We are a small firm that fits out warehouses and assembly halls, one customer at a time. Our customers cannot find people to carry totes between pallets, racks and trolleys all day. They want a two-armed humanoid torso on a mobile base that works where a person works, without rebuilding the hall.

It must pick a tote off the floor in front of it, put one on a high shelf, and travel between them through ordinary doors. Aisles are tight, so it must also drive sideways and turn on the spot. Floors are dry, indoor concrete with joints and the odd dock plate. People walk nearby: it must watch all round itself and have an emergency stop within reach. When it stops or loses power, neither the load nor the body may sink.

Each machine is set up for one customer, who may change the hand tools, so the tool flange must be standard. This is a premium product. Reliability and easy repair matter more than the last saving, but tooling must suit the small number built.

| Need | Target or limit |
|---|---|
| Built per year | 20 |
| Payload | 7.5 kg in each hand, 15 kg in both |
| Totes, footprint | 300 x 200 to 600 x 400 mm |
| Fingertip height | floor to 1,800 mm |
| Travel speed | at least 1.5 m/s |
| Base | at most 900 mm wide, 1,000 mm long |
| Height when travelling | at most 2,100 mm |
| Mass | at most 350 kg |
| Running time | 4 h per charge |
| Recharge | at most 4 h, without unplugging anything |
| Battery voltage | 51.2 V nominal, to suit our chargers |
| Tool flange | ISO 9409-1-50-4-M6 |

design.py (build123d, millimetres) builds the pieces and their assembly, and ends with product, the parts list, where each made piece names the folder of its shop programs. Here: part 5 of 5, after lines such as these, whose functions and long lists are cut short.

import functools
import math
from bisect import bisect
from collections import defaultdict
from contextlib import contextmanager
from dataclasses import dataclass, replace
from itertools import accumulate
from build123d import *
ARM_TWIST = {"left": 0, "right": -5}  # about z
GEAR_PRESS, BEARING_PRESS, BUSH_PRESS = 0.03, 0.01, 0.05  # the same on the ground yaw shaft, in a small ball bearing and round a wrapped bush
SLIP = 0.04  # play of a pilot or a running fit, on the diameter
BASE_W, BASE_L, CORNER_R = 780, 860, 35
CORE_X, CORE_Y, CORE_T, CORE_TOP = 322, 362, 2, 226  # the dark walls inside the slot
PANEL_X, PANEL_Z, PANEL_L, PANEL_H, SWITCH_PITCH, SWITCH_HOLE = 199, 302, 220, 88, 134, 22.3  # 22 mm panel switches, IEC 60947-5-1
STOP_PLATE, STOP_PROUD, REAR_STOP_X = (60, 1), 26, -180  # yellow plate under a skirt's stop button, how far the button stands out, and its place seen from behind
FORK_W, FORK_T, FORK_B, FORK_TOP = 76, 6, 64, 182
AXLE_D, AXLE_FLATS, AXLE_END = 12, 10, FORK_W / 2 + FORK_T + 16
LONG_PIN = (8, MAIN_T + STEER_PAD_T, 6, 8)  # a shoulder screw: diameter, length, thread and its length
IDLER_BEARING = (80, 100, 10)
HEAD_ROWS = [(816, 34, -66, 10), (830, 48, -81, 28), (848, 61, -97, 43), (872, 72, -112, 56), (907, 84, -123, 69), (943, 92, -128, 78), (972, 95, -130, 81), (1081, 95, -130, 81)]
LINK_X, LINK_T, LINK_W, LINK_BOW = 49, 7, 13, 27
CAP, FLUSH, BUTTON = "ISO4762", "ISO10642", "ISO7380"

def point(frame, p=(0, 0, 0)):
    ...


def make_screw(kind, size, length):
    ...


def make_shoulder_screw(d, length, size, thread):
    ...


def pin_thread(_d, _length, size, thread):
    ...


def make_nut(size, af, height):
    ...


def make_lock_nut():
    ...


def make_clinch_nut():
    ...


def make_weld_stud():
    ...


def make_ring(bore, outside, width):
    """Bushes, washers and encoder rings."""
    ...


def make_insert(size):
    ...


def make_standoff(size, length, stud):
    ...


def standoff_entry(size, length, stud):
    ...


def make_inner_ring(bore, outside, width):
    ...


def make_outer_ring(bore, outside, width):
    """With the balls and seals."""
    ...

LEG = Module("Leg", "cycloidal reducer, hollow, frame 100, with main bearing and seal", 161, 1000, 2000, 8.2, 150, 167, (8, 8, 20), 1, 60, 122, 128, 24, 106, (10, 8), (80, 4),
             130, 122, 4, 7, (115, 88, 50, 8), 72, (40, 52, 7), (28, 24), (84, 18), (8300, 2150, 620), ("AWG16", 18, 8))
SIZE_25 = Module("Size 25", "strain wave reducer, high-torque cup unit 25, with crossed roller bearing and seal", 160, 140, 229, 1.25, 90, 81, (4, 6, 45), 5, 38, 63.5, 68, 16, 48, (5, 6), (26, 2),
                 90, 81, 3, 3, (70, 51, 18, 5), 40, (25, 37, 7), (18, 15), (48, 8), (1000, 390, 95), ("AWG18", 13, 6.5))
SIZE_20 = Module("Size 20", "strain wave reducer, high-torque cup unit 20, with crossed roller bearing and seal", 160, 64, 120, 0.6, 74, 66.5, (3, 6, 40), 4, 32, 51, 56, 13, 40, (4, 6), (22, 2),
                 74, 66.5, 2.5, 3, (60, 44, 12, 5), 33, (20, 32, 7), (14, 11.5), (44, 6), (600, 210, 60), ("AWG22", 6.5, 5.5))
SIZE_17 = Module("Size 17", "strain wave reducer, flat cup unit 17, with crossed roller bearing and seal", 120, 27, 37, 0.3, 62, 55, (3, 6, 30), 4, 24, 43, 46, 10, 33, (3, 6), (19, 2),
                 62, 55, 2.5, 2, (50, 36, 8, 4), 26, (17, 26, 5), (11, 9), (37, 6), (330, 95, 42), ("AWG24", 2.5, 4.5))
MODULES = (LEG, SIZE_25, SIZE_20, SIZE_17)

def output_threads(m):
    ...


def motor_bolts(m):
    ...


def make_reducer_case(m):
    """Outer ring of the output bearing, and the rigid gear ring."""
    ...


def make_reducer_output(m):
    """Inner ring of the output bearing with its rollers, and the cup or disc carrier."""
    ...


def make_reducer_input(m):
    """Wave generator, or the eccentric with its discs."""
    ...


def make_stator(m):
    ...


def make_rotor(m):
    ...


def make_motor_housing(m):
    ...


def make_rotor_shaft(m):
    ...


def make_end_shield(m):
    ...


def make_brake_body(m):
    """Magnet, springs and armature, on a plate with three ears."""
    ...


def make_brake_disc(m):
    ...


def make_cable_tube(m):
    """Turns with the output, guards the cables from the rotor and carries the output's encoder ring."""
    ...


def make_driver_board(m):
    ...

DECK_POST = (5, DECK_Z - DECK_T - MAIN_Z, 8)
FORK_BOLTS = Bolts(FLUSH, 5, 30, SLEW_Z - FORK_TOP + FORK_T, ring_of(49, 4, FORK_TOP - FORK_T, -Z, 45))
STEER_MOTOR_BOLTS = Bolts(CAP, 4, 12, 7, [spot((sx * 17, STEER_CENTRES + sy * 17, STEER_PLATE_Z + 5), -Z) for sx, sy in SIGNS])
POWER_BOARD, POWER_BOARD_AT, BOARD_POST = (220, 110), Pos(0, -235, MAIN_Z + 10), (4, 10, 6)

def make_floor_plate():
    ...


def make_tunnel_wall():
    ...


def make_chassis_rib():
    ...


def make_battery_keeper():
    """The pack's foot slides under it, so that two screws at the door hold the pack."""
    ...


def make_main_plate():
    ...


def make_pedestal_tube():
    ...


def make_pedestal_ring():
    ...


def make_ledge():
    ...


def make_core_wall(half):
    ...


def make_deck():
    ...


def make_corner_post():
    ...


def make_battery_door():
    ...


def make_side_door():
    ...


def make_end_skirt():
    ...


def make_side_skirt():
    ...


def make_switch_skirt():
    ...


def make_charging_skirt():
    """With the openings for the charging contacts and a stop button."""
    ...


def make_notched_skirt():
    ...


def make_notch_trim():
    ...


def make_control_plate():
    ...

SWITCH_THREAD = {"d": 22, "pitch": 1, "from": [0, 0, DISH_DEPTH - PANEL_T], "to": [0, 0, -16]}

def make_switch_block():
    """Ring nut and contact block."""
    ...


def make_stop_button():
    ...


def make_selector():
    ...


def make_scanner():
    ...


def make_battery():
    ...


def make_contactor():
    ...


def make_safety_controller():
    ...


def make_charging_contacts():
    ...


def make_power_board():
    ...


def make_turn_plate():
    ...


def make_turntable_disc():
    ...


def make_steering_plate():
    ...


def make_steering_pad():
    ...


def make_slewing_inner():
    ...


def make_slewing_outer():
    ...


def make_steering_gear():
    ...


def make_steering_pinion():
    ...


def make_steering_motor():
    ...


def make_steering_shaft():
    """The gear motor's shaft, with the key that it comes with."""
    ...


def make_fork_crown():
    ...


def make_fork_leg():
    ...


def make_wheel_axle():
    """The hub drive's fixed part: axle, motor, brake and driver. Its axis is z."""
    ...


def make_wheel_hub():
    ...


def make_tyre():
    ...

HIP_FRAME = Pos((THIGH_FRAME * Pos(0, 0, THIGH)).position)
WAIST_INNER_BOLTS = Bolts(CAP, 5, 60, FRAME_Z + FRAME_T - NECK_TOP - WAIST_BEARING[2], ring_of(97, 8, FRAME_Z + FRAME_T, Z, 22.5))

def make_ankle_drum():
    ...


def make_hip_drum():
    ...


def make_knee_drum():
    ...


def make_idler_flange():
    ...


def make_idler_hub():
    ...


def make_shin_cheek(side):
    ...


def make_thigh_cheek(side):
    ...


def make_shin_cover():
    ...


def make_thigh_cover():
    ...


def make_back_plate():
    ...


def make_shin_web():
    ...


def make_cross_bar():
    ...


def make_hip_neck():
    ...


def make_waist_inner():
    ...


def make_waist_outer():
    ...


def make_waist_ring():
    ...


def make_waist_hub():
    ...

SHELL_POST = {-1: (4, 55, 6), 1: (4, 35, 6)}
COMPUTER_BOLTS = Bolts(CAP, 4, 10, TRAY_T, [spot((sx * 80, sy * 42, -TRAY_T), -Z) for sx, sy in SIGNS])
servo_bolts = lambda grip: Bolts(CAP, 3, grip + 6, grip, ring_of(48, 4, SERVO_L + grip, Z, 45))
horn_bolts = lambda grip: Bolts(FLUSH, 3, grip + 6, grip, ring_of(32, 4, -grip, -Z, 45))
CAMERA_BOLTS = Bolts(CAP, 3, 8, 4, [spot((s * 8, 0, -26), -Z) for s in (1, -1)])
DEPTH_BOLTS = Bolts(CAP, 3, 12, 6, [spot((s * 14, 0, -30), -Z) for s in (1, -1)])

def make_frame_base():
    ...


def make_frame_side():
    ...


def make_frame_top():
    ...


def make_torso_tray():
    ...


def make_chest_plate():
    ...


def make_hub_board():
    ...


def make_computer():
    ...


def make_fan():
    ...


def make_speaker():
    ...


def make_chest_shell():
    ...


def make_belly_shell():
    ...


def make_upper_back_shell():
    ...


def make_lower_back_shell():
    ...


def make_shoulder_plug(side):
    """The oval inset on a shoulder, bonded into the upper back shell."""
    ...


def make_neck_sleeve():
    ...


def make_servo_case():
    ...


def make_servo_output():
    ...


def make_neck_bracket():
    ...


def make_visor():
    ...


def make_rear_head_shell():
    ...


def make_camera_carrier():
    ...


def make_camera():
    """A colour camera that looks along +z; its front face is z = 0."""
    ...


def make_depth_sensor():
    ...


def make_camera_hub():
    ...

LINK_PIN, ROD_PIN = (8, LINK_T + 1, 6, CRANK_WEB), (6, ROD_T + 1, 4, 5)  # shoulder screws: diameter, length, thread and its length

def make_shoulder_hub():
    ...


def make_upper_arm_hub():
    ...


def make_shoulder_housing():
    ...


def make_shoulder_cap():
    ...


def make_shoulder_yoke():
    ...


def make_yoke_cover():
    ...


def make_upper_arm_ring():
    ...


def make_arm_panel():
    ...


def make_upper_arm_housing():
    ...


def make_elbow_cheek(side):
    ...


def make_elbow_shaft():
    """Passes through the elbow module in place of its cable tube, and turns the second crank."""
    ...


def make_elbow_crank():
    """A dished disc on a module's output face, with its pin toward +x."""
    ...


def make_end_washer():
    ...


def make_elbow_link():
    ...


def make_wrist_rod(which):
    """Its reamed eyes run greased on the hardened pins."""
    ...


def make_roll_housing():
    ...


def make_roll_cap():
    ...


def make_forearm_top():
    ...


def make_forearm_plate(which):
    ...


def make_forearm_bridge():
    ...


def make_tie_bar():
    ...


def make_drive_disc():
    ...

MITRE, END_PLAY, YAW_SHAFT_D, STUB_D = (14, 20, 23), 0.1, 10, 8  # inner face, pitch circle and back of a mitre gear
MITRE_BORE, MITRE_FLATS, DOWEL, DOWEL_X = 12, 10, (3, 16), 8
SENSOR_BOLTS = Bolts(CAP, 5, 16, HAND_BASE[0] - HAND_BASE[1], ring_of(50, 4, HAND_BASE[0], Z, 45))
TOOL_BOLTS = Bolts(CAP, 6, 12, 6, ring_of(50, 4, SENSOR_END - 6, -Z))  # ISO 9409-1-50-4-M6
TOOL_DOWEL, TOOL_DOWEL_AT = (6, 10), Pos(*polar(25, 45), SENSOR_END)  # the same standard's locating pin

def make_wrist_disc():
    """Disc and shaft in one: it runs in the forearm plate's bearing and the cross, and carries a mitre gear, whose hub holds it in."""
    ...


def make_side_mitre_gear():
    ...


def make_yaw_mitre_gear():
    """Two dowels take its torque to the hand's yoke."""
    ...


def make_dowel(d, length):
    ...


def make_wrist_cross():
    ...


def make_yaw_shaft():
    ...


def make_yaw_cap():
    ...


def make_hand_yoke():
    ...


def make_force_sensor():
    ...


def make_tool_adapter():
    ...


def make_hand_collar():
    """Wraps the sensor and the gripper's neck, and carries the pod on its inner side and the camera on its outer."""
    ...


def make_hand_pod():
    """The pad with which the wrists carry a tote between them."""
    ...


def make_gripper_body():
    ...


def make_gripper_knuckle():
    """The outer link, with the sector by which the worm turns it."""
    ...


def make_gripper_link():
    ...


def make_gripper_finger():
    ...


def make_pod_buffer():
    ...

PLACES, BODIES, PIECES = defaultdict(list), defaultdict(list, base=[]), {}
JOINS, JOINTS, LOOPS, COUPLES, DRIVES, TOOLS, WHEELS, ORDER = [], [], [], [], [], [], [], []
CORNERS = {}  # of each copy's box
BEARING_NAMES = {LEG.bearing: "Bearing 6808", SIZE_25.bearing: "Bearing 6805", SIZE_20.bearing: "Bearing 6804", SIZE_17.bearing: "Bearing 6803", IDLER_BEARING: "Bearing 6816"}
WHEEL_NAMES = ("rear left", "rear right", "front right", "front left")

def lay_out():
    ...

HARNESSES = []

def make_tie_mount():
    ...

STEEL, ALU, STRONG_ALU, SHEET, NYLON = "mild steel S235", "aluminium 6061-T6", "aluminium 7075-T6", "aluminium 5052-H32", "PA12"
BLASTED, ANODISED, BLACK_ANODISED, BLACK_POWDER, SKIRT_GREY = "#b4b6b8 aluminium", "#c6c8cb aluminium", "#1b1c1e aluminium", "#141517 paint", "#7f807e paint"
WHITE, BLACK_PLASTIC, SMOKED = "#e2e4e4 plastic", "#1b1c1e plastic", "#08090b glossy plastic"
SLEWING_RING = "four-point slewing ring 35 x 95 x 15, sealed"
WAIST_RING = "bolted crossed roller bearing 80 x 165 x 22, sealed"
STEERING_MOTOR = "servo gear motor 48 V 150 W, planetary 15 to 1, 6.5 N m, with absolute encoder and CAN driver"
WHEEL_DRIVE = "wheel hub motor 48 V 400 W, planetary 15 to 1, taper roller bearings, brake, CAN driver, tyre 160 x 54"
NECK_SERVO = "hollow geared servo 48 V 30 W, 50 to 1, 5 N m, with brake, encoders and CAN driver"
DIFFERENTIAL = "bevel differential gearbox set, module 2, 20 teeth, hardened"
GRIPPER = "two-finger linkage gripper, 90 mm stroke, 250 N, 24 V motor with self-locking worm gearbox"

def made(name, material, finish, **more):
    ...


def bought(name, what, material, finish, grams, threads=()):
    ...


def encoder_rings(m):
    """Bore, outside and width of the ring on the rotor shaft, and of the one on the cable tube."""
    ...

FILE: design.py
def list_pieces():
    for m in MODULES:
        n, (gear, motor, brake) = m.name, m.grams
        reducer = f"{m.reducer}, {m.ratio} to 1, {m.rated} N m average, {m.peak} N m peak"
        frameless = f"frameless torque motor {m.stator[0]} x {m.stator[2]}, bore {m.rotor_bore}, {m.torque} N m, 48 V"
        holding = f"thin spring-applied brake {m.brake[0]} x {m.brake[1]}, {round(1.3 * m.torque, 1)} N m, 48 V"
        for part, material in (("motor housing", ALU), ("end shield", ALU), ("cable tube", ALU), ("rotor shaft", STRONG_ALU if m is not LEG else "steel C45")):
            made(f"{n} {part}", material, "steel" if "steel" in material else "polished aluminium" if part == "motor housing" else "aluminium")
        made(f"{n} driver board", "FR4", "black")
        bought(f"{n} reducer case", reducer, "alloy steel", "dark grey steel", round(0.55 * gear), motor_bolts(m).threads() if m is LEG else ())
        bought(f"{n} reducer output", reducer, "alloy steel", "steel", round(0.33 * gear), output_threads(m).threads())
        bought(f"{n} reducer input", reducer, "alloy steel", "steel", round(0.12 * gear))
        bought(f"{n} stator", frameless, "silicon steel and copper", "copper", round(0.73 * motor))
        bought(f"{n} rotor", frameless, "steel with neodymium magnets", "nickel", round(0.27 * motor))
        bought(f"{n} brake", holding, "steel", "blackened steel", round(0.92 * brake))
        bought(f"{n} brake disc", holding, "steel", "grey steel", round(0.08 * brake))
        for part, (bore, outside, _) in zip(("motor", "output"), encoder_rings(m)):
            bought(f"{n} {part} encoder ring", f"magnetic encoder ring {bore:.0f} x {outside}, absolute track", "steel", "black", round((outside ** 2 - bore ** 2) / 100))
        PIECES[f"{n} standoff"] = standoff_entry(*m.standoff)
    for size, name in BEARING_NAMES.items():
        for ring in ("inner", "outer"):
            PIECES[f"{name} {ring} ring"] = {"bought": name.upper() if size[0] < 30 else f"thin section ball bearing {name[-4:]}, {size[0]} x {size[1]} x {size[2]}, sealed", "material": "bearing steel", "finish": "steel"}
    made("Floor plate", STEEL, BLACK_POWDER)
    made("Tunnel wall", STEEL, BLACK_POWDER)
    made("Chassis rib", STEEL, BLACK_POWDER)
    made("Battery keeper", STEEL, BLACK_POWDER)
    made("Main plate", STEEL, BLACK_POWDER)
    made("Pedestal tube", STEEL, BLACK_POWDER)
    made("Pedestal ring", STEEL, BLACK_POWDER)
    made("Ledge", SHEET, BLACK_POWDER)
    made("End core wall", SHEET, BLACK_POWDER)
    made("Side core wall", SHEET, BLACK_POWDER)
    made("Deck", SHEET, BLASTED)
    made("Corner post", ALU, "#939496 paint")
    made("End skirt", SHEET, SKIRT_GREY)
    made("Side skirt", SHEET, SKIRT_GREY)
    made("Battery door", SHEET, SKIRT_GREY)
    made("Side door", SHEET, SKIRT_GREY)
    made("Switch skirt", SHEET, SKIRT_GREY)
    made("Charging skirt", SHEET, SKIRT_GREY)
    made("Notched skirt", SHEET, SKIRT_GREY)
    made("Notch trim", NYLON, "#a5a6a8 plastic")
    made("Control plate", ALU, BLASTED)
    made("Power board", "FR4", "green")
    made("Turn plate", ALU, BLASTED)
    made("Turntable disc", ALU, "#6f7072 paint")
    made("Steering plate", ALU, BLACK_ANODISED)
    made("Steering pad", "rubber NR", "black rubber")
    made("Steering gear", "steel C45", "blackened steel")
    made("Steering pinion", "steel C45", "blackened steel")
    made("Fork crown", STEEL, "zinc steel")
    made("Fork leg", STEEL, "zinc steel")
    made("Ankle drum", "aluminium A356", BLASTED)
    made("Hip drum", "aluminium A356", BLASTED)
    made("Knee drum", ALU, BLASTED)
    made("Idler flange", ALU, "#7d7e80 paint")
    made("Idler hub", "steel C45", "blackened steel")
    made("Left shin cheek", ALU, BLASTED)
    made("Right shin cheek", ALU, BLASTED)
    made("Left thigh cheek", ALU, BLASTED)
    made("Right thigh cheek", ALU, BLASTED)
    made("Shin cover", SHEET, BLASTED)
    made("Thigh cover", SHEET, BLASTED)
    made("Back plate", SHEET, BLASTED)
    made("Shin web", ALU, BLASTED)
    made("Cross bar", ALU, BLASTED)
    made("Hip neck", ALU, BLASTED)
    made("Waist ring", ALU, "polished aluminium")
    made("Waist hub", ALU, BLASTED)
    made("Frame base", ALU, BLASTED)
    made("Frame side", ALU, "#4a4c4f aluminium")
    made("Frame top", ALU, BLASTED)
    made("Torso tray", SHEET, BLACK_ANODISED)
    made("Chest plate", SHEET, BLACK_ANODISED)
    made("Hub board", "FR4", "green")
    made("Chest shell", NYLON, WHITE, inside=BLACK_PLASTIC)
    made("Belly shell", NYLON, WHITE, inside=BLACK_PLASTIC)
    made("Upper back shell", NYLON, WHITE, inside=BLACK_PLASTIC)
    made("Lower back shell", NYLON, WHITE, inside=BLACK_PLASTIC)
    made("Left shoulder plug", NYLON, "#b4b5b7 plastic")
    made("Right shoulder plug", NYLON, "#b4b5b7 plastic")
    made("Neck sleeve", "fabric", "black fabric")
    made("Neck bracket", ALU, BLACK_ANODISED)
    made("Camera carrier", NYLON, BLACK_PLASTIC)
    made("Visor", "PC", SMOKED)
    made("Rear head shell", NYLON, "#08090b glossy paint")
    made("Shoulder hub", STRONG_ALU, ANODISED)
    made("Upper arm hub", STRONG_ALU, ANODISED)
    made("Shoulder housing", STRONG_ALU, ANODISED)
    made("Shoulder cap", NYLON, WHITE)
    made("Shoulder yoke", STRONG_ALU, ANODISED)
    made("Yoke cover", SHEET, ANODISED)
    made("Upper arm ring", STRONG_ALU, ANODISED)
    made("Upper arm housing", STRONG_ALU, ANODISED)
    made("Arm panel", NYLON, "#c6c8cb paint")
    made("Left elbow cheek", STRONG_ALU, ANODISED)
    made("Right elbow cheek", STRONG_ALU, ANODISED)
    made("Elbow shaft", "alloy steel 42CrMo4", "steel")
    made("Elbow crank", "alloy steel 42CrMo4", "blackened steel")
    made("End washer", "stainless steel 303", "stainless steel")
    made("Elbow link", "alloy steel 42CrMo4", "blackened steel")
    made("Roll housing", STRONG_ALU, ANODISED)
    made("Roll cap", NYLON, "#b4b5b7 plastic")
    made("Forearm top", STRONG_ALU, ANODISED)
    made("Inner forearm plate", STRONG_ALU, ANODISED)
    made("Outer forearm plate", STRONG_ALU, ANODISED)
    made("Forearm bridge", STRONG_ALU, ANODISED)
    made("Tie bar", STRONG_ALU, ANODISED)
    made("Wrist drive disc", STRONG_ALU, ANODISED)
    made("Long wrist rod", "alloy steel 42CrMo4", "blackened steel")
    made("Short wrist rod", "alloy steel 42CrMo4", "blackened steel")
    made("Wrist disc", "alloy steel 42CrMo4", "nickel")
    made("Wrist cross", STRONG_ALU, ANODISED)
    made("Yaw shaft", "alloy steel 42CrMo4", "steel")
    made("Yaw cap", "acetal (POM)", WHITE)
    made("Hand yoke", STRONG_ALU, ANODISED)
    made("Tool adapter", ALU, BLACK_ANODISED)
    made("Hand collar", NYLON, BLACK_PLASTIC)
    made("Hand pod", NYLON, "#2c2f33 plastic")
    bought("Battery", "lithium iron phosphate pack 51.2 V 80 Ah, with protection, thermistors, 30 A fuse and a charge port that is dead until a charger feeds it", "steel", "black paint", 36000)
    bought("Safety scanner", "safety laser scanner, 270 degrees, 24 V", "PC", BLACK_PLASTIC, 650)
    bought("Contactor", "twin safety contactor 48 V 100 A, 24 V coils, with precharge", "PBT-GF30", BLACK_PLASTIC, 620)
    bought("Safety controller", "two-channel safety controller with four stop inputs and radio stop, 24 V", "PC", "#d8b400 plastic", 420)
    bought("Charging contacts", "charging contact block 60 V 40 A", "PBT-GF30", BLACK_PLASTIC, 180)
    bought("Stop button", "emergency stop button 22 mm, twist release", "PC", "#c8322e plastic", 35, [dict(SWITCH_THREAD, male=True)])
    bought("Stop plate", "yellow plate 60 x 1 for an emergency stop button 22 mm", "PC", "#d8b400 plastic", 3)
    bought("Selector", "panel selector switch 22 mm, 2 positions", "PC", BLACK_PLASTIC, 35, [dict(SWITCH_THREAD, male=True)])
    bought("Switch block", "ring nut with two switch contact blocks, 60 V 3 A", "PA6", "grey plastic", 35, [dict(SWITCH_THREAD, male=False)])
    bought("Slewing ring inner", SLEWING_RING, "bearing steel", "steel", 230, FORK_BOLTS.threads())
    bought("Slewing ring outer", SLEWING_RING, "bearing steel", "steel", 430)
    bought("Steering motor", STEERING_MOTOR, "aluminium", "black paint", 1150, STEER_MOTOR_BOLTS.threads())
    bought("Steering motor shaft", STEERING_MOTOR, "steel", "steel", 55)
    bought("Wheel drive axle", WHEEL_DRIVE, "steel", "steel", 2500, [{"male": True, "d": AXLE_D, "pitch": 1.75, "from": [0, 0, s * FORK_W / 2], "to": [0, 0, s * AXLE_END]} for s in (1, -1)])
    bought("Wheel drive hub", WHEEL_DRIVE, "aluminium", "aluminium", 1200)
    bought("Wheel tyre", WHEEL_DRIVE, "polyurethane", "dark grey rubber", 400)
    bought("Waist bearing inner", WAIST_RING, "bearing steel", "steel", 850, WAIST_INNER_BOLTS.threads())
    bought("Waist bearing outer", WAIST_RING, "bearing steel", "steel", 1750)
    bought("Computer", "embedded AI computer with radio, camera links and four CAN FD ports, 24 V 100 W", "aluminium", BLACK_ANODISED, 1500, COMPUTER_BOLTS.threads())
    bought("Fan", "axial fan 60 x 25, 24 V 2 W", "PBT-GF30", BLACK_PLASTIC, 65)
    bought("Speaker", "boxed loudspeaker 65 mm, 4 ohm 10 W", "ABS", BLACK_PLASTIC, 190)
    bought("Neck servo case", NECK_SERVO, "aluminium", BLACK_ANODISED, 260, servo_bolts(0).threads())
    bought("Neck servo output", NECK_SERVO, "steel", "steel", 70, horn_bolts(0).threads())
    bought("Camera", "colour camera with 180 degree lens and serial link", "aluminium", BLACK_PLASTIC, 35, CAMERA_BOLTS.threads())
    bought("Depth sensor", "stereo depth camera", "aluminium", BLACK_PLASTIC, 60, DEPTH_BOLTS.threads())
    bought("Camera hub", "camera link hub, eight ports", "aluminium", BLACK_ANODISED, 70)
    bought("Side mitre gear", DIFFERENTIAL, "steel", "steel", 88)
    bought("Yaw mitre gear", DIFFERENTIAL, "steel", "steel", 78)
    bought("Force sensor", "six-axis force and torque sensor, 500 N, 30 N m, with tool port, ISO 9409-1-50-4-M6, 48 V", "stainless steel", "stainless steel", 300, SENSOR_BOLTS.threads() + TOOL_BOLTS.threads())
    bought("Gripper body", GRIPPER, "aluminium", BLACK_ANODISED, 720)
    bought("Gripper knuckle", GRIPPER, "aluminium", BLACK_ANODISED, 70)
    bought("Gripper link", GRIPPER, "aluminium", BLACK_ANODISED, 30)
    bought("Gripper finger", GRIPPER, "aluminium", "#232426 paint", 55)
    bought("Link pin", "low head shoulder screw 8 x 8, M6, class 12.9", "alloy steel", "steel", 7, pin_thread(*LINK_PIN))
    bought("Long pin", "low head shoulder screw 8 x 12, M6, class 12.9", "alloy steel", "steel", 9, pin_thread(*LONG_PIN))
    bought("Rod pin", "low head shoulder screw 6 x 6, M4, class 12.9", "alloy steel", "blackened steel", 3, pin_thread(*ROD_PIN))
    bought("Link bush", "wrapped bush 8 x 10 x 7", "bronze", "bronze", 2)
    bought("Wrist stub bush", "wrapped bush 8 x 10 x 6", "bronze", "bronze", 1.3)
    bought("Yaw bush", "wrapped bush 10 x 12 x 10", "bronze", "bronze", 3)
    PIECES["Pod buffer"] = {"bought": "FOOT 18x2", "finish": "#2c2f33 rubber"}
    PIECES["Weld stud"] = {"bought": "weld stud M4 x 12, ISO 13918 PT, aluminium", "material": "aluminium", "finish": "aluminium", "threads": [{"male": True, "d": 4, "pitch": 0.7, "from": [0, 0, 1], "to": [0, 0, 12]}]}
    bought("Tie mount", "self-adhesive cable tie mount 12.5 x 12.5", "PA6", BLACK_PLASTIC, 0.4)
    PIECES["Insert M3"] = {"bought": "INSERT M3x6"}
    PIECES["Insert M4"] = {"bought": "INSERT M4x8"}
    bought("Dowel pin", "hardened dowel pin 3 x 16, ISO 8734", "bearing steel", "steel", 0.9)
    PIECES["Tool dowel"] = {"bought": "ISO2338 6x10"}
    PIECES["Nut M4"] = {"bought": "ISO4032 M4"}
    PIECES["Axle nut"] = {"bought": "ISO7040 M12"}
    PIECES["Clinch nut"] = {"bought": "CLINCH M4"}
    PIECES["Deck standoff"] = standoff_entry(*DECK_POST)
    PIECES["Board standoff"] = standoff_entry(*BOARD_POST)
    PIECES["Chest standoff"] = standoff_entry(*SHELL_POST[-1])
    PIECES["Back standoff"] = standoff_entry(*SHELL_POST[1])


def both_arms(**moves):
    return {f"{side} {joint.replace('_', ' ')}": angle for side in ARM_TWIST for joint, angle in moves.items()}


MOVES = [
    {"move": {"roll": 100}, "seconds": 0.8},  # the controller lets it drive only with the leg folded and the torso upright
    {"move": {"ankle": 38, "knee": 72, "hip": 34, "neck pitch": 5, **both_arms(shoulder_pitch=10, shoulder_roll=20, elbow=60, grip=45)}, "seconds": 1.8},
    {"move": {"hip": 48, "neck pitch": 10, **both_arms(shoulder_pitch=55, shoulder_roll=10, upper_arm_twist=-10, elbow=20, forearm_roll=45, wrist_pitch=20, wrist_yaw=12)}, "seconds": 1.2},
    {"move": both_arms(grip=12), "seconds": 0.6},
    {"move": {"turntable": 30, "waist": 25, "hip": 34, "neck yaw": 30, "neck pitch": 0, **{f"{wheel} steer": 90 for wheel in WHEEL_NAMES}, **both_arms(shoulder_pitch=25, elbow=55, wrist_pitch=0, wrist_yaw=0)}, "seconds": 1.6},
]


def with_holding(steps):
    """The controller holds each axis where it is until it moves it again."""
    held = {d["joint"]: 0 for d in DRIVES if not d["joint"].endswith("wheel")}
    return [dict(step_, move=(held := held | step_["move"])) for step_ in steps]


def copies(name, piece):
    box = piece.bounding_box(optimal=False)
    corners = [(x, y, z) for x in (box.min.X, box.max.X) for y in (box.min.Y, box.max.Y) for z in (box.min.Z, box.max.Z)]
    CORNERS.update({f"{name}-{k}": [Vector(point(at, c)) for c in corners] for k, at in enumerate(PLACES[name], 1)})
    return [at * piece for at in PLACES[name]]


def with_travel(steps):
    """Each piece or group comes in from its own length away."""
    for step_ in steps:
        if "group" in step_:
            CORNERS["@" + step_["group"]] = [c for inner in with_travel(step_["steps"]) for name in inner.get("put", ()) for c in CORNERS[name]]
        elif "from" in step_ and "travel" not in step_:
            along = [c.dot(Vector(step_["from"])) for c in CORNERS[step_["put"][0]]]
            step_["travel"] = round(max(along) - min(along) + 5)
    return steps


if __name__ == "__main__":
    lay_out()
    list_pieces()
    assembly = Compound(children=[
        *copies("Floor plate", make_floor_plate()),  # Floor plate
        *copies("Tunnel wall", make_tunnel_wall()),  # Tunnel wall
        *copies("Chassis rib", make_chassis_rib()),  # Chassis rib
        *copies("Battery keeper", make_battery_keeper()),  # Battery keeper
        *copies("Main plate", make_main_plate()),  # Main plate
        *copies("Pedestal tube", make_pedestal_tube()),  # Pedestal tube
        *copies("Pedestal ring", make_pedestal_ring()),  # Pedestal ring
        *copies("Ledge", make_ledge()),  # Ledge
        *copies("End core wall", make_core_wall(CORE_X - 4)),  # End core wall
        *copies("Side core wall", make_core_wall(CORE_Y - 4)),  # Side core wall
        *copies("Deck", make_deck()),  # Deck
        *copies("Corner post", make_corner_post()),  # Corner post
        *copies("End skirt", make_end_skirt()),  # End skirt
        *copies("Side skirt", make_side_skirt()),  # Side skirt
        *copies("Battery door", make_battery_door()),  # Battery door
        *copies("Side door", make_side_door()),  # Side door
        *copies("Switch skirt", make_switch_skirt()),  # Switch skirt
        *copies("Charging skirt", make_charging_skirt()),  # Charging skirt
        *copies("Notched skirt", make_notched_skirt()),  # Notched skirt
        *copies("Notch trim", make_notch_trim()),  # Notch trim
        *copies("Control plate", make_control_plate()),  # Control plate
        *copies("Power board", make_power_board()),  # Power board
        *copies("Turn plate", make_turn_plate()),  # Turn plate
        *copies("Turntable disc", make_turntable_disc()),  # Turntable disc
        *copies("Steering plate", make_steering_plate()),  # Steering plate
        *copies("Steering pad", make_steering_pad()),  # Steering pad
        *copies("Steering gear", make_steering_gear()),  # Steering gear
        *copies("Steering pinion", make_steering_pinion()),  # Steering pinion
        *copies("Fork crown", make_fork_crown()),  # Fork crown
        *copies("Fork leg", make_fork_leg()),  # Fork leg
        *copies("Ankle drum", make_ankle_drum()),  # Ankle drum
        *copies("Hip drum", make_hip_drum()),  # Hip drum
        *copies("Knee drum", make_knee_drum()),  # Knee drum
        *copies("Idler flange", make_idler_flange()),  # Idler flange
        *copies("Idler hub", make_idler_hub()),  # Idler hub
        *copies("Left shin cheek", make_shin_cheek(1)),  # Left shin cheek
        *copies("Right shin cheek", make_shin_cheek(-1)),  # Right shin cheek
        *copies("Left thigh cheek", make_thigh_cheek(1)),  # Left thigh cheek
        *copies("Right thigh cheek", make_thigh_cheek(-1)),  # Right thigh cheek
        *copies("Shin cover", make_shin_cover()),  # Shin cover
        *copies("Thigh cover", make_thigh_cover()),  # Thigh cover
        *copies("Back plate", make_back_plate()),  # Back plate
        *copies("Shin web", make_shin_web()),  # Shin web
        *copies("Cross bar", make_cross_bar()),  # Cross bar
        *copies("Hip neck", make_hip_neck()),  # Hip neck
        *copies("Waist ring", make_waist_ring()),  # Waist ring
        *copies("Waist hub", make_waist_hub()),  # Waist hub
        *copies("Frame base", make_frame_base()),  # Frame base
        *copies("Frame side", make_frame_side()),  # Frame side
        *copies("Frame top", make_frame_top()),  # Frame top
        *copies("Torso tray", make_torso_tray()),  # Torso tray
        *copies("Chest plate", make_chest_plate()),  # Chest plate
        *copies("Hub board", make_hub_board()),  # Hub board
        *copies("Chest shell", make_chest_shell()),  # Chest shell
        *copies("Belly shell", make_belly_shell()),  # Belly shell
        *copies("Upper back shell", make_upper_back_shell()),  # Upper back shell
        *copies("Lower back shell", make_lower_back_shell()),  # Lower back shell
        *copies("Left shoulder plug", make_shoulder_plug(1)),  # Left shoulder plug
        *copies("Right shoulder plug", make_shoulder_plug(-1)),  # Right shoulder plug
        *copies("Neck sleeve", make_neck_sleeve()),  # Neck sleeve
        *copies("Neck bracket", make_neck_bracket()),  # Neck bracket
        *copies("Camera carrier", make_camera_carrier()),  # Camera carrier
        *copies("Visor", make_visor()),  # Visor
        *copies("Rear head shell", make_rear_head_shell()),  # Rear head shell
        *copies("Shoulder hub", make_shoulder_hub()),  # Shoulder hub
        *copies("Upper arm hub", make_upper_arm_hub()),  # Upper arm hub
        *copies("Shoulder housing", make_shoulder_housing()),  # Shoulder housing
        *copies("Shoulder cap", make_shoulder_cap()),  # Shoulder cap
        *copies("Shoulder yoke", make_shoulder_yoke()),  # Shoulder yoke
        *copies("Yoke cover", make_yoke_cover()),  # Yoke cover
        *copies("Upper arm ring", make_upper_arm_ring()),  # Upper arm ring
        *copies("Upper arm housing", make_upper_arm_housing()),  # Upper arm housing
        *copies("Arm panel", make_arm_panel()),  # Arm panel
        *copies("Left elbow cheek", make_elbow_cheek(1)),  # Left elbow cheek
        *copies("Right elbow cheek", make_elbow_cheek(-1)),  # Right elbow cheek
        *copies("Elbow shaft", make_elbow_shaft()),  # Elbow shaft
        *copies("Elbow crank", make_elbow_crank()),  # Elbow crank
        *copies("End washer", make_end_washer()),  # End washer
        *copies("Elbow link", make_elbow_link()),  # Elbow link
        *copies("Roll housing", make_roll_housing()),  # Roll housing
        *copies("Roll cap", make_roll_cap()),  # Roll cap
        *copies("Forearm top", make_forearm_top()),  # Forearm top
        *copies("Inner forearm plate", make_forearm_plate("inner")),  # Inner forearm plate
        *copies("Outer forearm plate", make_forearm_plate("outer")),  # Outer forearm plate
        *copies("Forearm bridge", make_forearm_bridge()),  # Forearm bridge
        *copies("Tie bar", make_tie_bar()),  # Tie bar
        *copies("Wrist drive disc", make_drive_disc()),  # Wrist drive disc
        *copies("Long wrist rod", make_wrist_rod("inner")),  # Long wrist rod
        *copies("Short wrist rod", make_wrist_rod("outer")),  # Short wrist rod
        *copies("Wrist disc", make_wrist_disc()),  # Wrist disc
        *copies("Wrist cross", make_wrist_cross()),  # Wrist cross
        *copies("Yaw shaft", make_yaw_shaft()),  # Yaw shaft
        *copies("Yaw cap", make_yaw_cap()),  # Yaw cap
        *copies("Hand yoke", make_hand_yoke()),  # Hand yoke
        *copies("Tool adapter", make_tool_adapter()),  # Tool adapter
        *copies("Hand collar", make_hand_collar()),  # Hand collar
        *copies("Hand pod", make_hand_pod()),  # Hand pod
        *copies("Battery", make_battery()),  # Battery
        *copies("Safety scanner", make_scanner()),  # Safety scanner
        *copies("Contactor", make_contactor()),  # Contactor
        *copies("Safety controller", make_safety_controller()),  # Safety controller
        *copies("Charging contacts", make_charging_contacts()),  # Charging contacts
        *copies("Stop button", make_stop_button()),  # Stop button
        *copies("Stop plate", make_ring(SWITCH_HOLE, *STOP_PLATE)),  # Stop plate
        *copies("Selector", make_selector()),  # Selector
        *copies("Switch block", make_switch_block()),  # Switch block
        *copies("Slewing ring inner", make_slewing_inner()),  # Slewing ring inner
        *copies("Slewing ring outer", make_slewing_outer()),  # Slewing ring outer
        *copies("Steering motor", make_steering_motor()),  # Steering motor
        *copies("Steering motor shaft", make_steering_shaft()),  # Steering motor shaft
        *copies("Wheel drive axle", make_wheel_axle()),  # Wheel drive axle
        *copies("Wheel drive hub", make_wheel_hub()),  # Wheel drive hub
        *copies("Wheel tyre", make_tyre()),  # Wheel tyre
        *copies("Waist bearing inner", make_waist_inner()),  # Waist bearing inner
        *copies("Waist bearing outer", make_waist_outer()),  # Waist bearing outer
        *copies("Computer", make_computer()),  # Computer
        *copies("Fan", make_fan()),  # Fan
        *copies("Speaker", make_speaker()),  # Speaker
        *copies("Neck servo case", make_servo_case()),  # Neck servo case
        *copies("Neck servo output", make_servo_output()),  # Neck servo output
        *copies("Camera", make_camera()),  # Camera
        *copies("Depth sensor", make_depth_sensor()),  # Depth sensor
        *copies("Camera hub", make_camera_hub()),  # Camera hub
        *copies("Side mitre gear", make_side_mitre_gear()),  # Side mitre gear
        *copies("Yaw mitre gear", make_yaw_mitre_gear()),  # Yaw mitre gear
        *copies("Force sensor", make_force_sensor()),  # Force sensor
        *copies("Gripper body", make_gripper_body()),  # Gripper body
        *copies("Gripper knuckle", make_gripper_knuckle()),  # Gripper knuckle
        *copies("Gripper link", make_gripper_link()),  # Gripper link
        *copies("Gripper finger", make_gripper_finger()),  # Gripper finger
        *copies("Link pin", make_shoulder_screw(*LINK_PIN)),  # Link pin
        *copies("Long pin", make_shoulder_screw(*LONG_PIN)),  # Long pin
        *copies("Rod pin", make_shoulder_screw(*ROD_PIN)),  # Rod pin
        *copies("Link bush", make_ring(LINK_PIN[0], LINK_PIN[0] + 2 + BUSH_PRESS, LINK_T)),  # Link bush
        *copies("Wrist stub bush", make_ring(STUB_D, STUB_D + 2 + BUSH_PRESS, 6)),  # Wrist stub bush
        *copies("Yaw bush", make_ring(YAW_SHAFT_D + SLIP, YAW_SHAFT_D + 2 + BUSH_PRESS, 10)),  # Yaw bush
        *copies("Pod buffer", make_pod_buffer()),  # Pod buffer
        *copies("Weld stud", make_weld_stud()),  # Weld stud
        *copies("Tie mount", make_tie_mount()),  # Tie mount
        *copies("Insert M3", make_insert(3)),  # Insert M3
        *copies("Insert M4", make_insert(4)),  # Insert M4
        *copies("Dowel pin", make_dowel(*DOWEL)),  # Dowel pin
        *copies("Tool dowel", make_dowel(*TOOL_DOWEL)),  # Tool dowel
        *copies("Nut M4", make_nut(4, 7, 3.2)),  # Nut M4
        *copies("Axle nut", make_lock_nut()),  # Axle nut
        *copies("Clinch nut", make_clinch_nut()),  # Clinch nut
        *copies("Deck standoff", make_standoff(*DECK_POST)),  # Deck standoff
        *copies("Board standoff", make_standoff(*BOARD_POST)),  # Board standoff
        *copies("Chest standoff", make_standoff(*SHELL_POST[-1])),  # Chest standoff
        *copies("Back standoff", make_standoff(*SHELL_POST[1])),  # Back standoff
        *copies("Leg motor housing", make_motor_housing(LEG)),  # Leg motor housing
        *copies("Leg stator", make_stator(LEG)),  # Leg stator
        *copies("Leg rotor shaft", make_rotor_shaft(LEG)),  # Leg rotor shaft
        *copies("Leg rotor", make_rotor(LEG)),  # Leg rotor
        *copies("Leg end shield", make_end_shield(LEG)),  # Leg end shield
        *copies("Leg brake", make_brake_body(LEG)),  # Leg brake
        *copies("Leg brake disc", make_brake_disc(LEG)),  # Leg brake disc
        *copies("Leg reducer case", make_reducer_case(LEG)),  # Leg reducer case
        *copies("Leg reducer output", make_reducer_output(LEG)),  # Leg reducer output
        *copies("Leg reducer input", make_reducer_input(LEG)),  # Leg reducer input
        *copies("Leg cable tube", make_cable_tube(LEG)),  # Leg cable tube
        *copies("Leg driver board", make_driver_board(LEG)),  # Leg driver board
        *copies("Leg standoff", make_standoff(*LEG.standoff)),  # Leg standoff
        *copies("Leg motor encoder ring", make_ring(*encoder_rings(LEG)[0])),  # Leg motor encoder ring
        *copies("Leg output encoder ring", make_ring(*encoder_rings(LEG)[1])),  # Leg output encoder ring
        *copies("Size 25 motor housing", make_motor_housing(SIZE_25)),  # Size 25 motor housing
        *copies("Size 25 stator", make_stator(SIZE_25)),  # Size 25 stator
        *copies("Size 25 rotor shaft", make_rotor_shaft(SIZE_25)),  # Size 25 rotor shaft
        *copies("Size 25 rotor", make_rotor(SIZE_25)),  # Size 25 rotor
        *copies("Size 25 end shield", make_end_shield(SIZE_25)),  # Size 25 end shield
        *copies("Size 25 brake", make_brake_body(SIZE_25)),  # Size 25 brake
        *copies("Size 25 brake disc", make_brake_disc(SIZE_25)),  # Size 25 brake disc
        *copies("Size 25 reducer case", make_reducer_case(SIZE_25)),  # Size 25 reducer case
        *copies("Size 25 reducer output", make_reducer_output(SIZE_25)),  # Size 25 reducer output
        *copies("Size 25 reducer input", make_reducer_input(SIZE_25)),  # Size 25 reducer input
        *copies("Size 25 cable tube", make_cable_tube(SIZE_25)),  # Size 25 cable tube
        *copies("Size 25 driver board", make_driver_board(SIZE_25)),  # Size 25 driver board
        *copies("Size 25 standoff", make_standoff(*SIZE_25.standoff)),  # Size 25 standoff
        *copies("Size 25 motor encoder ring", make_ring(*encoder_rings(SIZE_25)[0])),  # Size 25 motor encoder ring
        *copies("Size 25 output encoder ring", make_ring(*encoder_rings(SIZE_25)[1])),  # Size 25 output encoder ring
        *copies("Size 20 motor housing", make_motor_housing(SIZE_20)),  # Size 20 motor housing
        *copies("Size 20 stator", make_stator(SIZE_20)),  # Size 20 stator
        *copies("Size 20 rotor shaft", make_rotor_shaft(SIZE_20)),  # Size 20 rotor shaft
        *copies("Size 20 rotor", make_rotor(SIZE_20)),  # Size 20 rotor
        *copies("Size 20 end shield", make_end_shield(SIZE_20)),  # Size 20 end shield
        *copies("Size 20 brake", make_brake_body(SIZE_20)),  # Size 20 brake
        *copies("Size 20 brake disc", make_brake_disc(SIZE_20)),  # Size 20 brake disc
        *copies("Size 20 reducer case", make_reducer_case(SIZE_20)),  # Size 20 reducer case
        *copies("Size 20 reducer output", make_reducer_output(SIZE_20)),  # Size 20 reducer output
        *copies("Size 20 reducer input", make_reducer_input(SIZE_20)),  # Size 20 reducer input
        *copies("Size 20 cable tube", make_cable_tube(SIZE_20)),  # Size 20 cable tube
        *copies("Size 20 driver board", make_driver_board(SIZE_20)),  # Size 20 driver board
        *copies("Size 20 standoff", make_standoff(*SIZE_20.standoff)),  # Size 20 standoff
        *copies("Size 20 motor encoder ring", make_ring(*encoder_rings(SIZE_20)[0])),  # Size 20 motor encoder ring
        *copies("Size 20 output encoder ring", make_ring(*encoder_rings(SIZE_20)[1])),  # Size 20 output encoder ring
        *copies("Size 17 motor housing", make_motor_housing(SIZE_17)),  # Size 17 motor housing
        *copies("Size 17 stator", make_stator(SIZE_17)),  # Size 17 stator
        *copies("Size 17 rotor shaft", make_rotor_shaft(SIZE_17)),  # Size 17 rotor shaft
        *copies("Size 17 rotor", make_rotor(SIZE_17)),  # Size 17 rotor
        *copies("Size 17 end shield", make_end_shield(SIZE_17)),  # Size 17 end shield
        *copies("Size 17 brake", make_brake_body(SIZE_17)),  # Size 17 brake
        *copies("Size 17 brake disc", make_brake_disc(SIZE_17)),  # Size 17 brake disc
        *copies("Size 17 reducer case", make_reducer_case(SIZE_17)),  # Size 17 reducer case
        *copies("Size 17 reducer output", make_reducer_output(SIZE_17)),  # Size 17 reducer output
        *copies("Size 17 reducer input", make_reducer_input(SIZE_17)),  # Size 17 reducer input
        *copies("Size 17 cable tube", make_cable_tube(SIZE_17)),  # Size 17 cable tube
        *copies("Size 17 driver board", make_driver_board(SIZE_17)),  # Size 17 driver board
        *copies("Size 17 standoff", make_standoff(*SIZE_17.standoff)),  # Size 17 standoff
        *copies("Size 17 motor encoder ring", make_ring(*encoder_rings(SIZE_17)[0])),  # Size 17 motor encoder ring
        *copies("Size 17 output encoder ring", make_ring(*encoder_rings(SIZE_17)[1])),  # Size 17 output encoder ring
        *copies("Bearing 6808 inner ring", make_inner_ring(*LEG.bearing)),  # Bearing 6808 inner ring
        *copies("Bearing 6808 outer ring", make_outer_ring(*LEG.bearing)),  # Bearing 6808 outer ring
        *copies("Bearing 6805 inner ring", make_inner_ring(*SIZE_25.bearing)),  # Bearing 6805 inner ring
        *copies("Bearing 6805 outer ring", make_outer_ring(*SIZE_25.bearing)),  # Bearing 6805 outer ring
        *copies("Bearing 6804 inner ring", make_inner_ring(*SIZE_20.bearing)),  # Bearing 6804 inner ring
        *copies("Bearing 6804 outer ring", make_outer_ring(*SIZE_20.bearing)),  # Bearing 6804 outer ring
        *copies("Bearing 6803 inner ring", make_inner_ring(*SIZE_17.bearing)),  # Bearing 6803 inner ring
        *copies("Bearing 6803 outer ring", make_outer_ring(*SIZE_17.bearing)),  # Bearing 6803 outer ring
        *copies("Bearing 6816 inner ring", make_inner_ring(*IDLER_BEARING)),  # Bearing 6816 inner ring
        *copies("Bearing 6816 outer ring", make_outer_ring(*IDLER_BEARING)),  # Bearing 6816 outer ring
        *copies("Button screw M3x8", make_screw(BUTTON, 3, 8)),  # Button screw M3x8
        *copies("Button screw M6x16", make_screw(BUTTON, 6, 16)),  # Button screw M6x16
        *copies("Cap screw M2.5x6", make_screw(CAP, 2.5, 6)),  # Cap screw M2.5x6
        *copies("Cap screw M3x6", make_screw(CAP, 3, 6)),  # Cap screw M3x6
        *copies("Cap screw M3x8", make_screw(CAP, 3, 8)),  # Cap screw M3x8
        *copies("Cap screw M3x12", make_screw(CAP, 3, 12)),  # Cap screw M3x12
        *copies("Cap screw M3x14", make_screw(CAP, 3, 14)),  # Cap screw M3x14
        *copies("Cap screw M3x25", make_screw(CAP, 3, 25)),  # Cap screw M3x25
        *copies("Cap screw M4x8", make_screw(CAP, 4, 8)),  # Cap screw M4x8
        *copies("Cap screw M4x10", make_screw(CAP, 4, 10)),  # Cap screw M4x10
        *copies("Cap screw M4x12", make_screw(CAP, 4, 12)),  # Cap screw M4x12
        *copies("Cap screw M4x14", make_screw(CAP, 4, 14)),  # Cap screw M4x14
        *copies("Cap screw M4x16", make_screw(CAP, 4, 16)),  # Cap screw M4x16
        *copies("Cap screw M4x20", make_screw(CAP, 4, 20)),  # Cap screw M4x20
        *copies("Cap screw M4x30", make_screw(CAP, 4, 30)),  # Cap screw M4x30
        *copies("Cap screw M4x45", make_screw(CAP, 4, 45)),  # Cap screw M4x45
        *copies("Cap screw M5x14", make_screw(CAP, 5, 14)),  # Cap screw M5x14
        *copies("Cap screw M5x16", make_screw(CAP, 5, 16)),  # Cap screw M5x16
        *copies("Cap screw M5x20", make_screw(CAP, 5, 20)),  # Cap screw M5x20
        *copies("Cap screw M5x60", make_screw(CAP, 5, 60)),  # Cap screw M5x60
        *copies("Cap screw M6x10", make_screw(CAP, 6, 10)),  # Cap screw M6x10
        *copies("Cap screw M6x12", make_screw(CAP, 6, 12)),  # Cap screw M6x12
        *copies("Cap screw M6x20", make_screw(CAP, 6, 20)),  # Cap screw M6x20
        *copies("Cap screw M8x20", make_screw(CAP, 8, 20)),  # Cap screw M8x20

        *copies("Cap screw M8x40", make_screw(CAP, 8, 40)),  # Cap screw M8x40
        *copies("Cap screw M10x20", make_screw(CAP, 10, 20)),  # Cap screw M10x20
        *copies("Flush screw M3x6", make_screw(FLUSH, 3, 6)),  # Flush screw M3x6
        *copies("Flush screw M3x8", make_screw(FLUSH, 3, 8)),  # Flush screw M3x8
        *copies("Flush screw M3x10", make_screw(FLUSH, 3, 10)),  # Flush screw M3x10
        *copies("Flush screw M3x12", make_screw(FLUSH, 3, 12)),  # Flush screw M3x12
        *copies("Flush screw M3x16", make_screw(FLUSH, 3, 16)),  # Flush screw M3x16
        *copies("Flush screw M3x30", make_screw(FLUSH, 3, 30)),  # Flush screw M3x30
        *copies("Flush screw M3x40", make_screw(FLUSH, 3, 40)),  # Flush screw M3x40
        *copies("Flush screw M4x10", make_screw(FLUSH, 4, 10)),  # Flush screw M4x10
        *copies("Flush screw M4x12", make_screw(FLUSH, 4, 12)),  # Flush screw M4x12
        *copies("Flush screw M4x14", make_screw(FLUSH, 4, 14)),  # Flush screw M4x14
        *copies("Flush screw M4x16", make_screw(FLUSH, 4, 16)),  # Flush screw M4x16
        *copies("Flush screw M4x25", make_screw(FLUSH, 4, 25)),  # Flush screw M4x25
        *copies("Flush screw M4x45", make_screw(FLUSH, 4, 45)),  # Flush screw M4x45
        *copies("Flush screw M5x12", make_screw(FLUSH, 5, 12)),  # Flush screw M5x12
        *copies("Flush screw M5x20", make_screw(FLUSH, 5, 20)),  # Flush screw M5x20
        *copies("Flush screw M5x30", make_screw(FLUSH, 5, 30)),  # Flush screw M5x30
        *copies("Flush screw M5x35", make_screw(FLUSH, 5, 35)),  # Flush screw M5x35
        *copies("Flush screw M6x12", make_screw(FLUSH, 6, 12)),  # Flush screw M6x12
        *copies("Flush screw M6x20", make_screw(FLUSH, 6, 20)),  # Flush screw M6x20
        *copies("Flush screw M8x20", make_screw(FLUSH, 8, 20)),  # Flush screw M8x20
    ])
    product = {
        "name": "Wheeled humanoid robot", "yearly": 20,
        "pieces": PIECES, "bodies": BODIES, "joins": JOINS, "joints": JOINTS, "loops": LOOPS, "couples": COUPLES, "drives": DRIVES, "tools": TOOLS,
        "rolls": {"along": [0, -1, 0], "wheels": WHEELS},
        "order": with_travel(ORDER), "harnesses": HARNESSES,
        "show": with_holding(MOVES),
        "spec": {"size": [BASE_W + 2 * STOP_PROUD, None, round(HIP_FRAME.position.Z + HEAD_ROWS[-1][0])], "grams": 300000, "volts": 51.2, "run_hours": 4,
                 "mates": [[f"Tool adapter-{k}", "PCD 50"] for k in (1, 2)],
                 "loads": [{"on": tool["on"], "newtons": round(9.81 * tool["payload_kg"]), "way": [0, 0, -1], "at": tool["at"]} for tool in TOOLS]},
    }
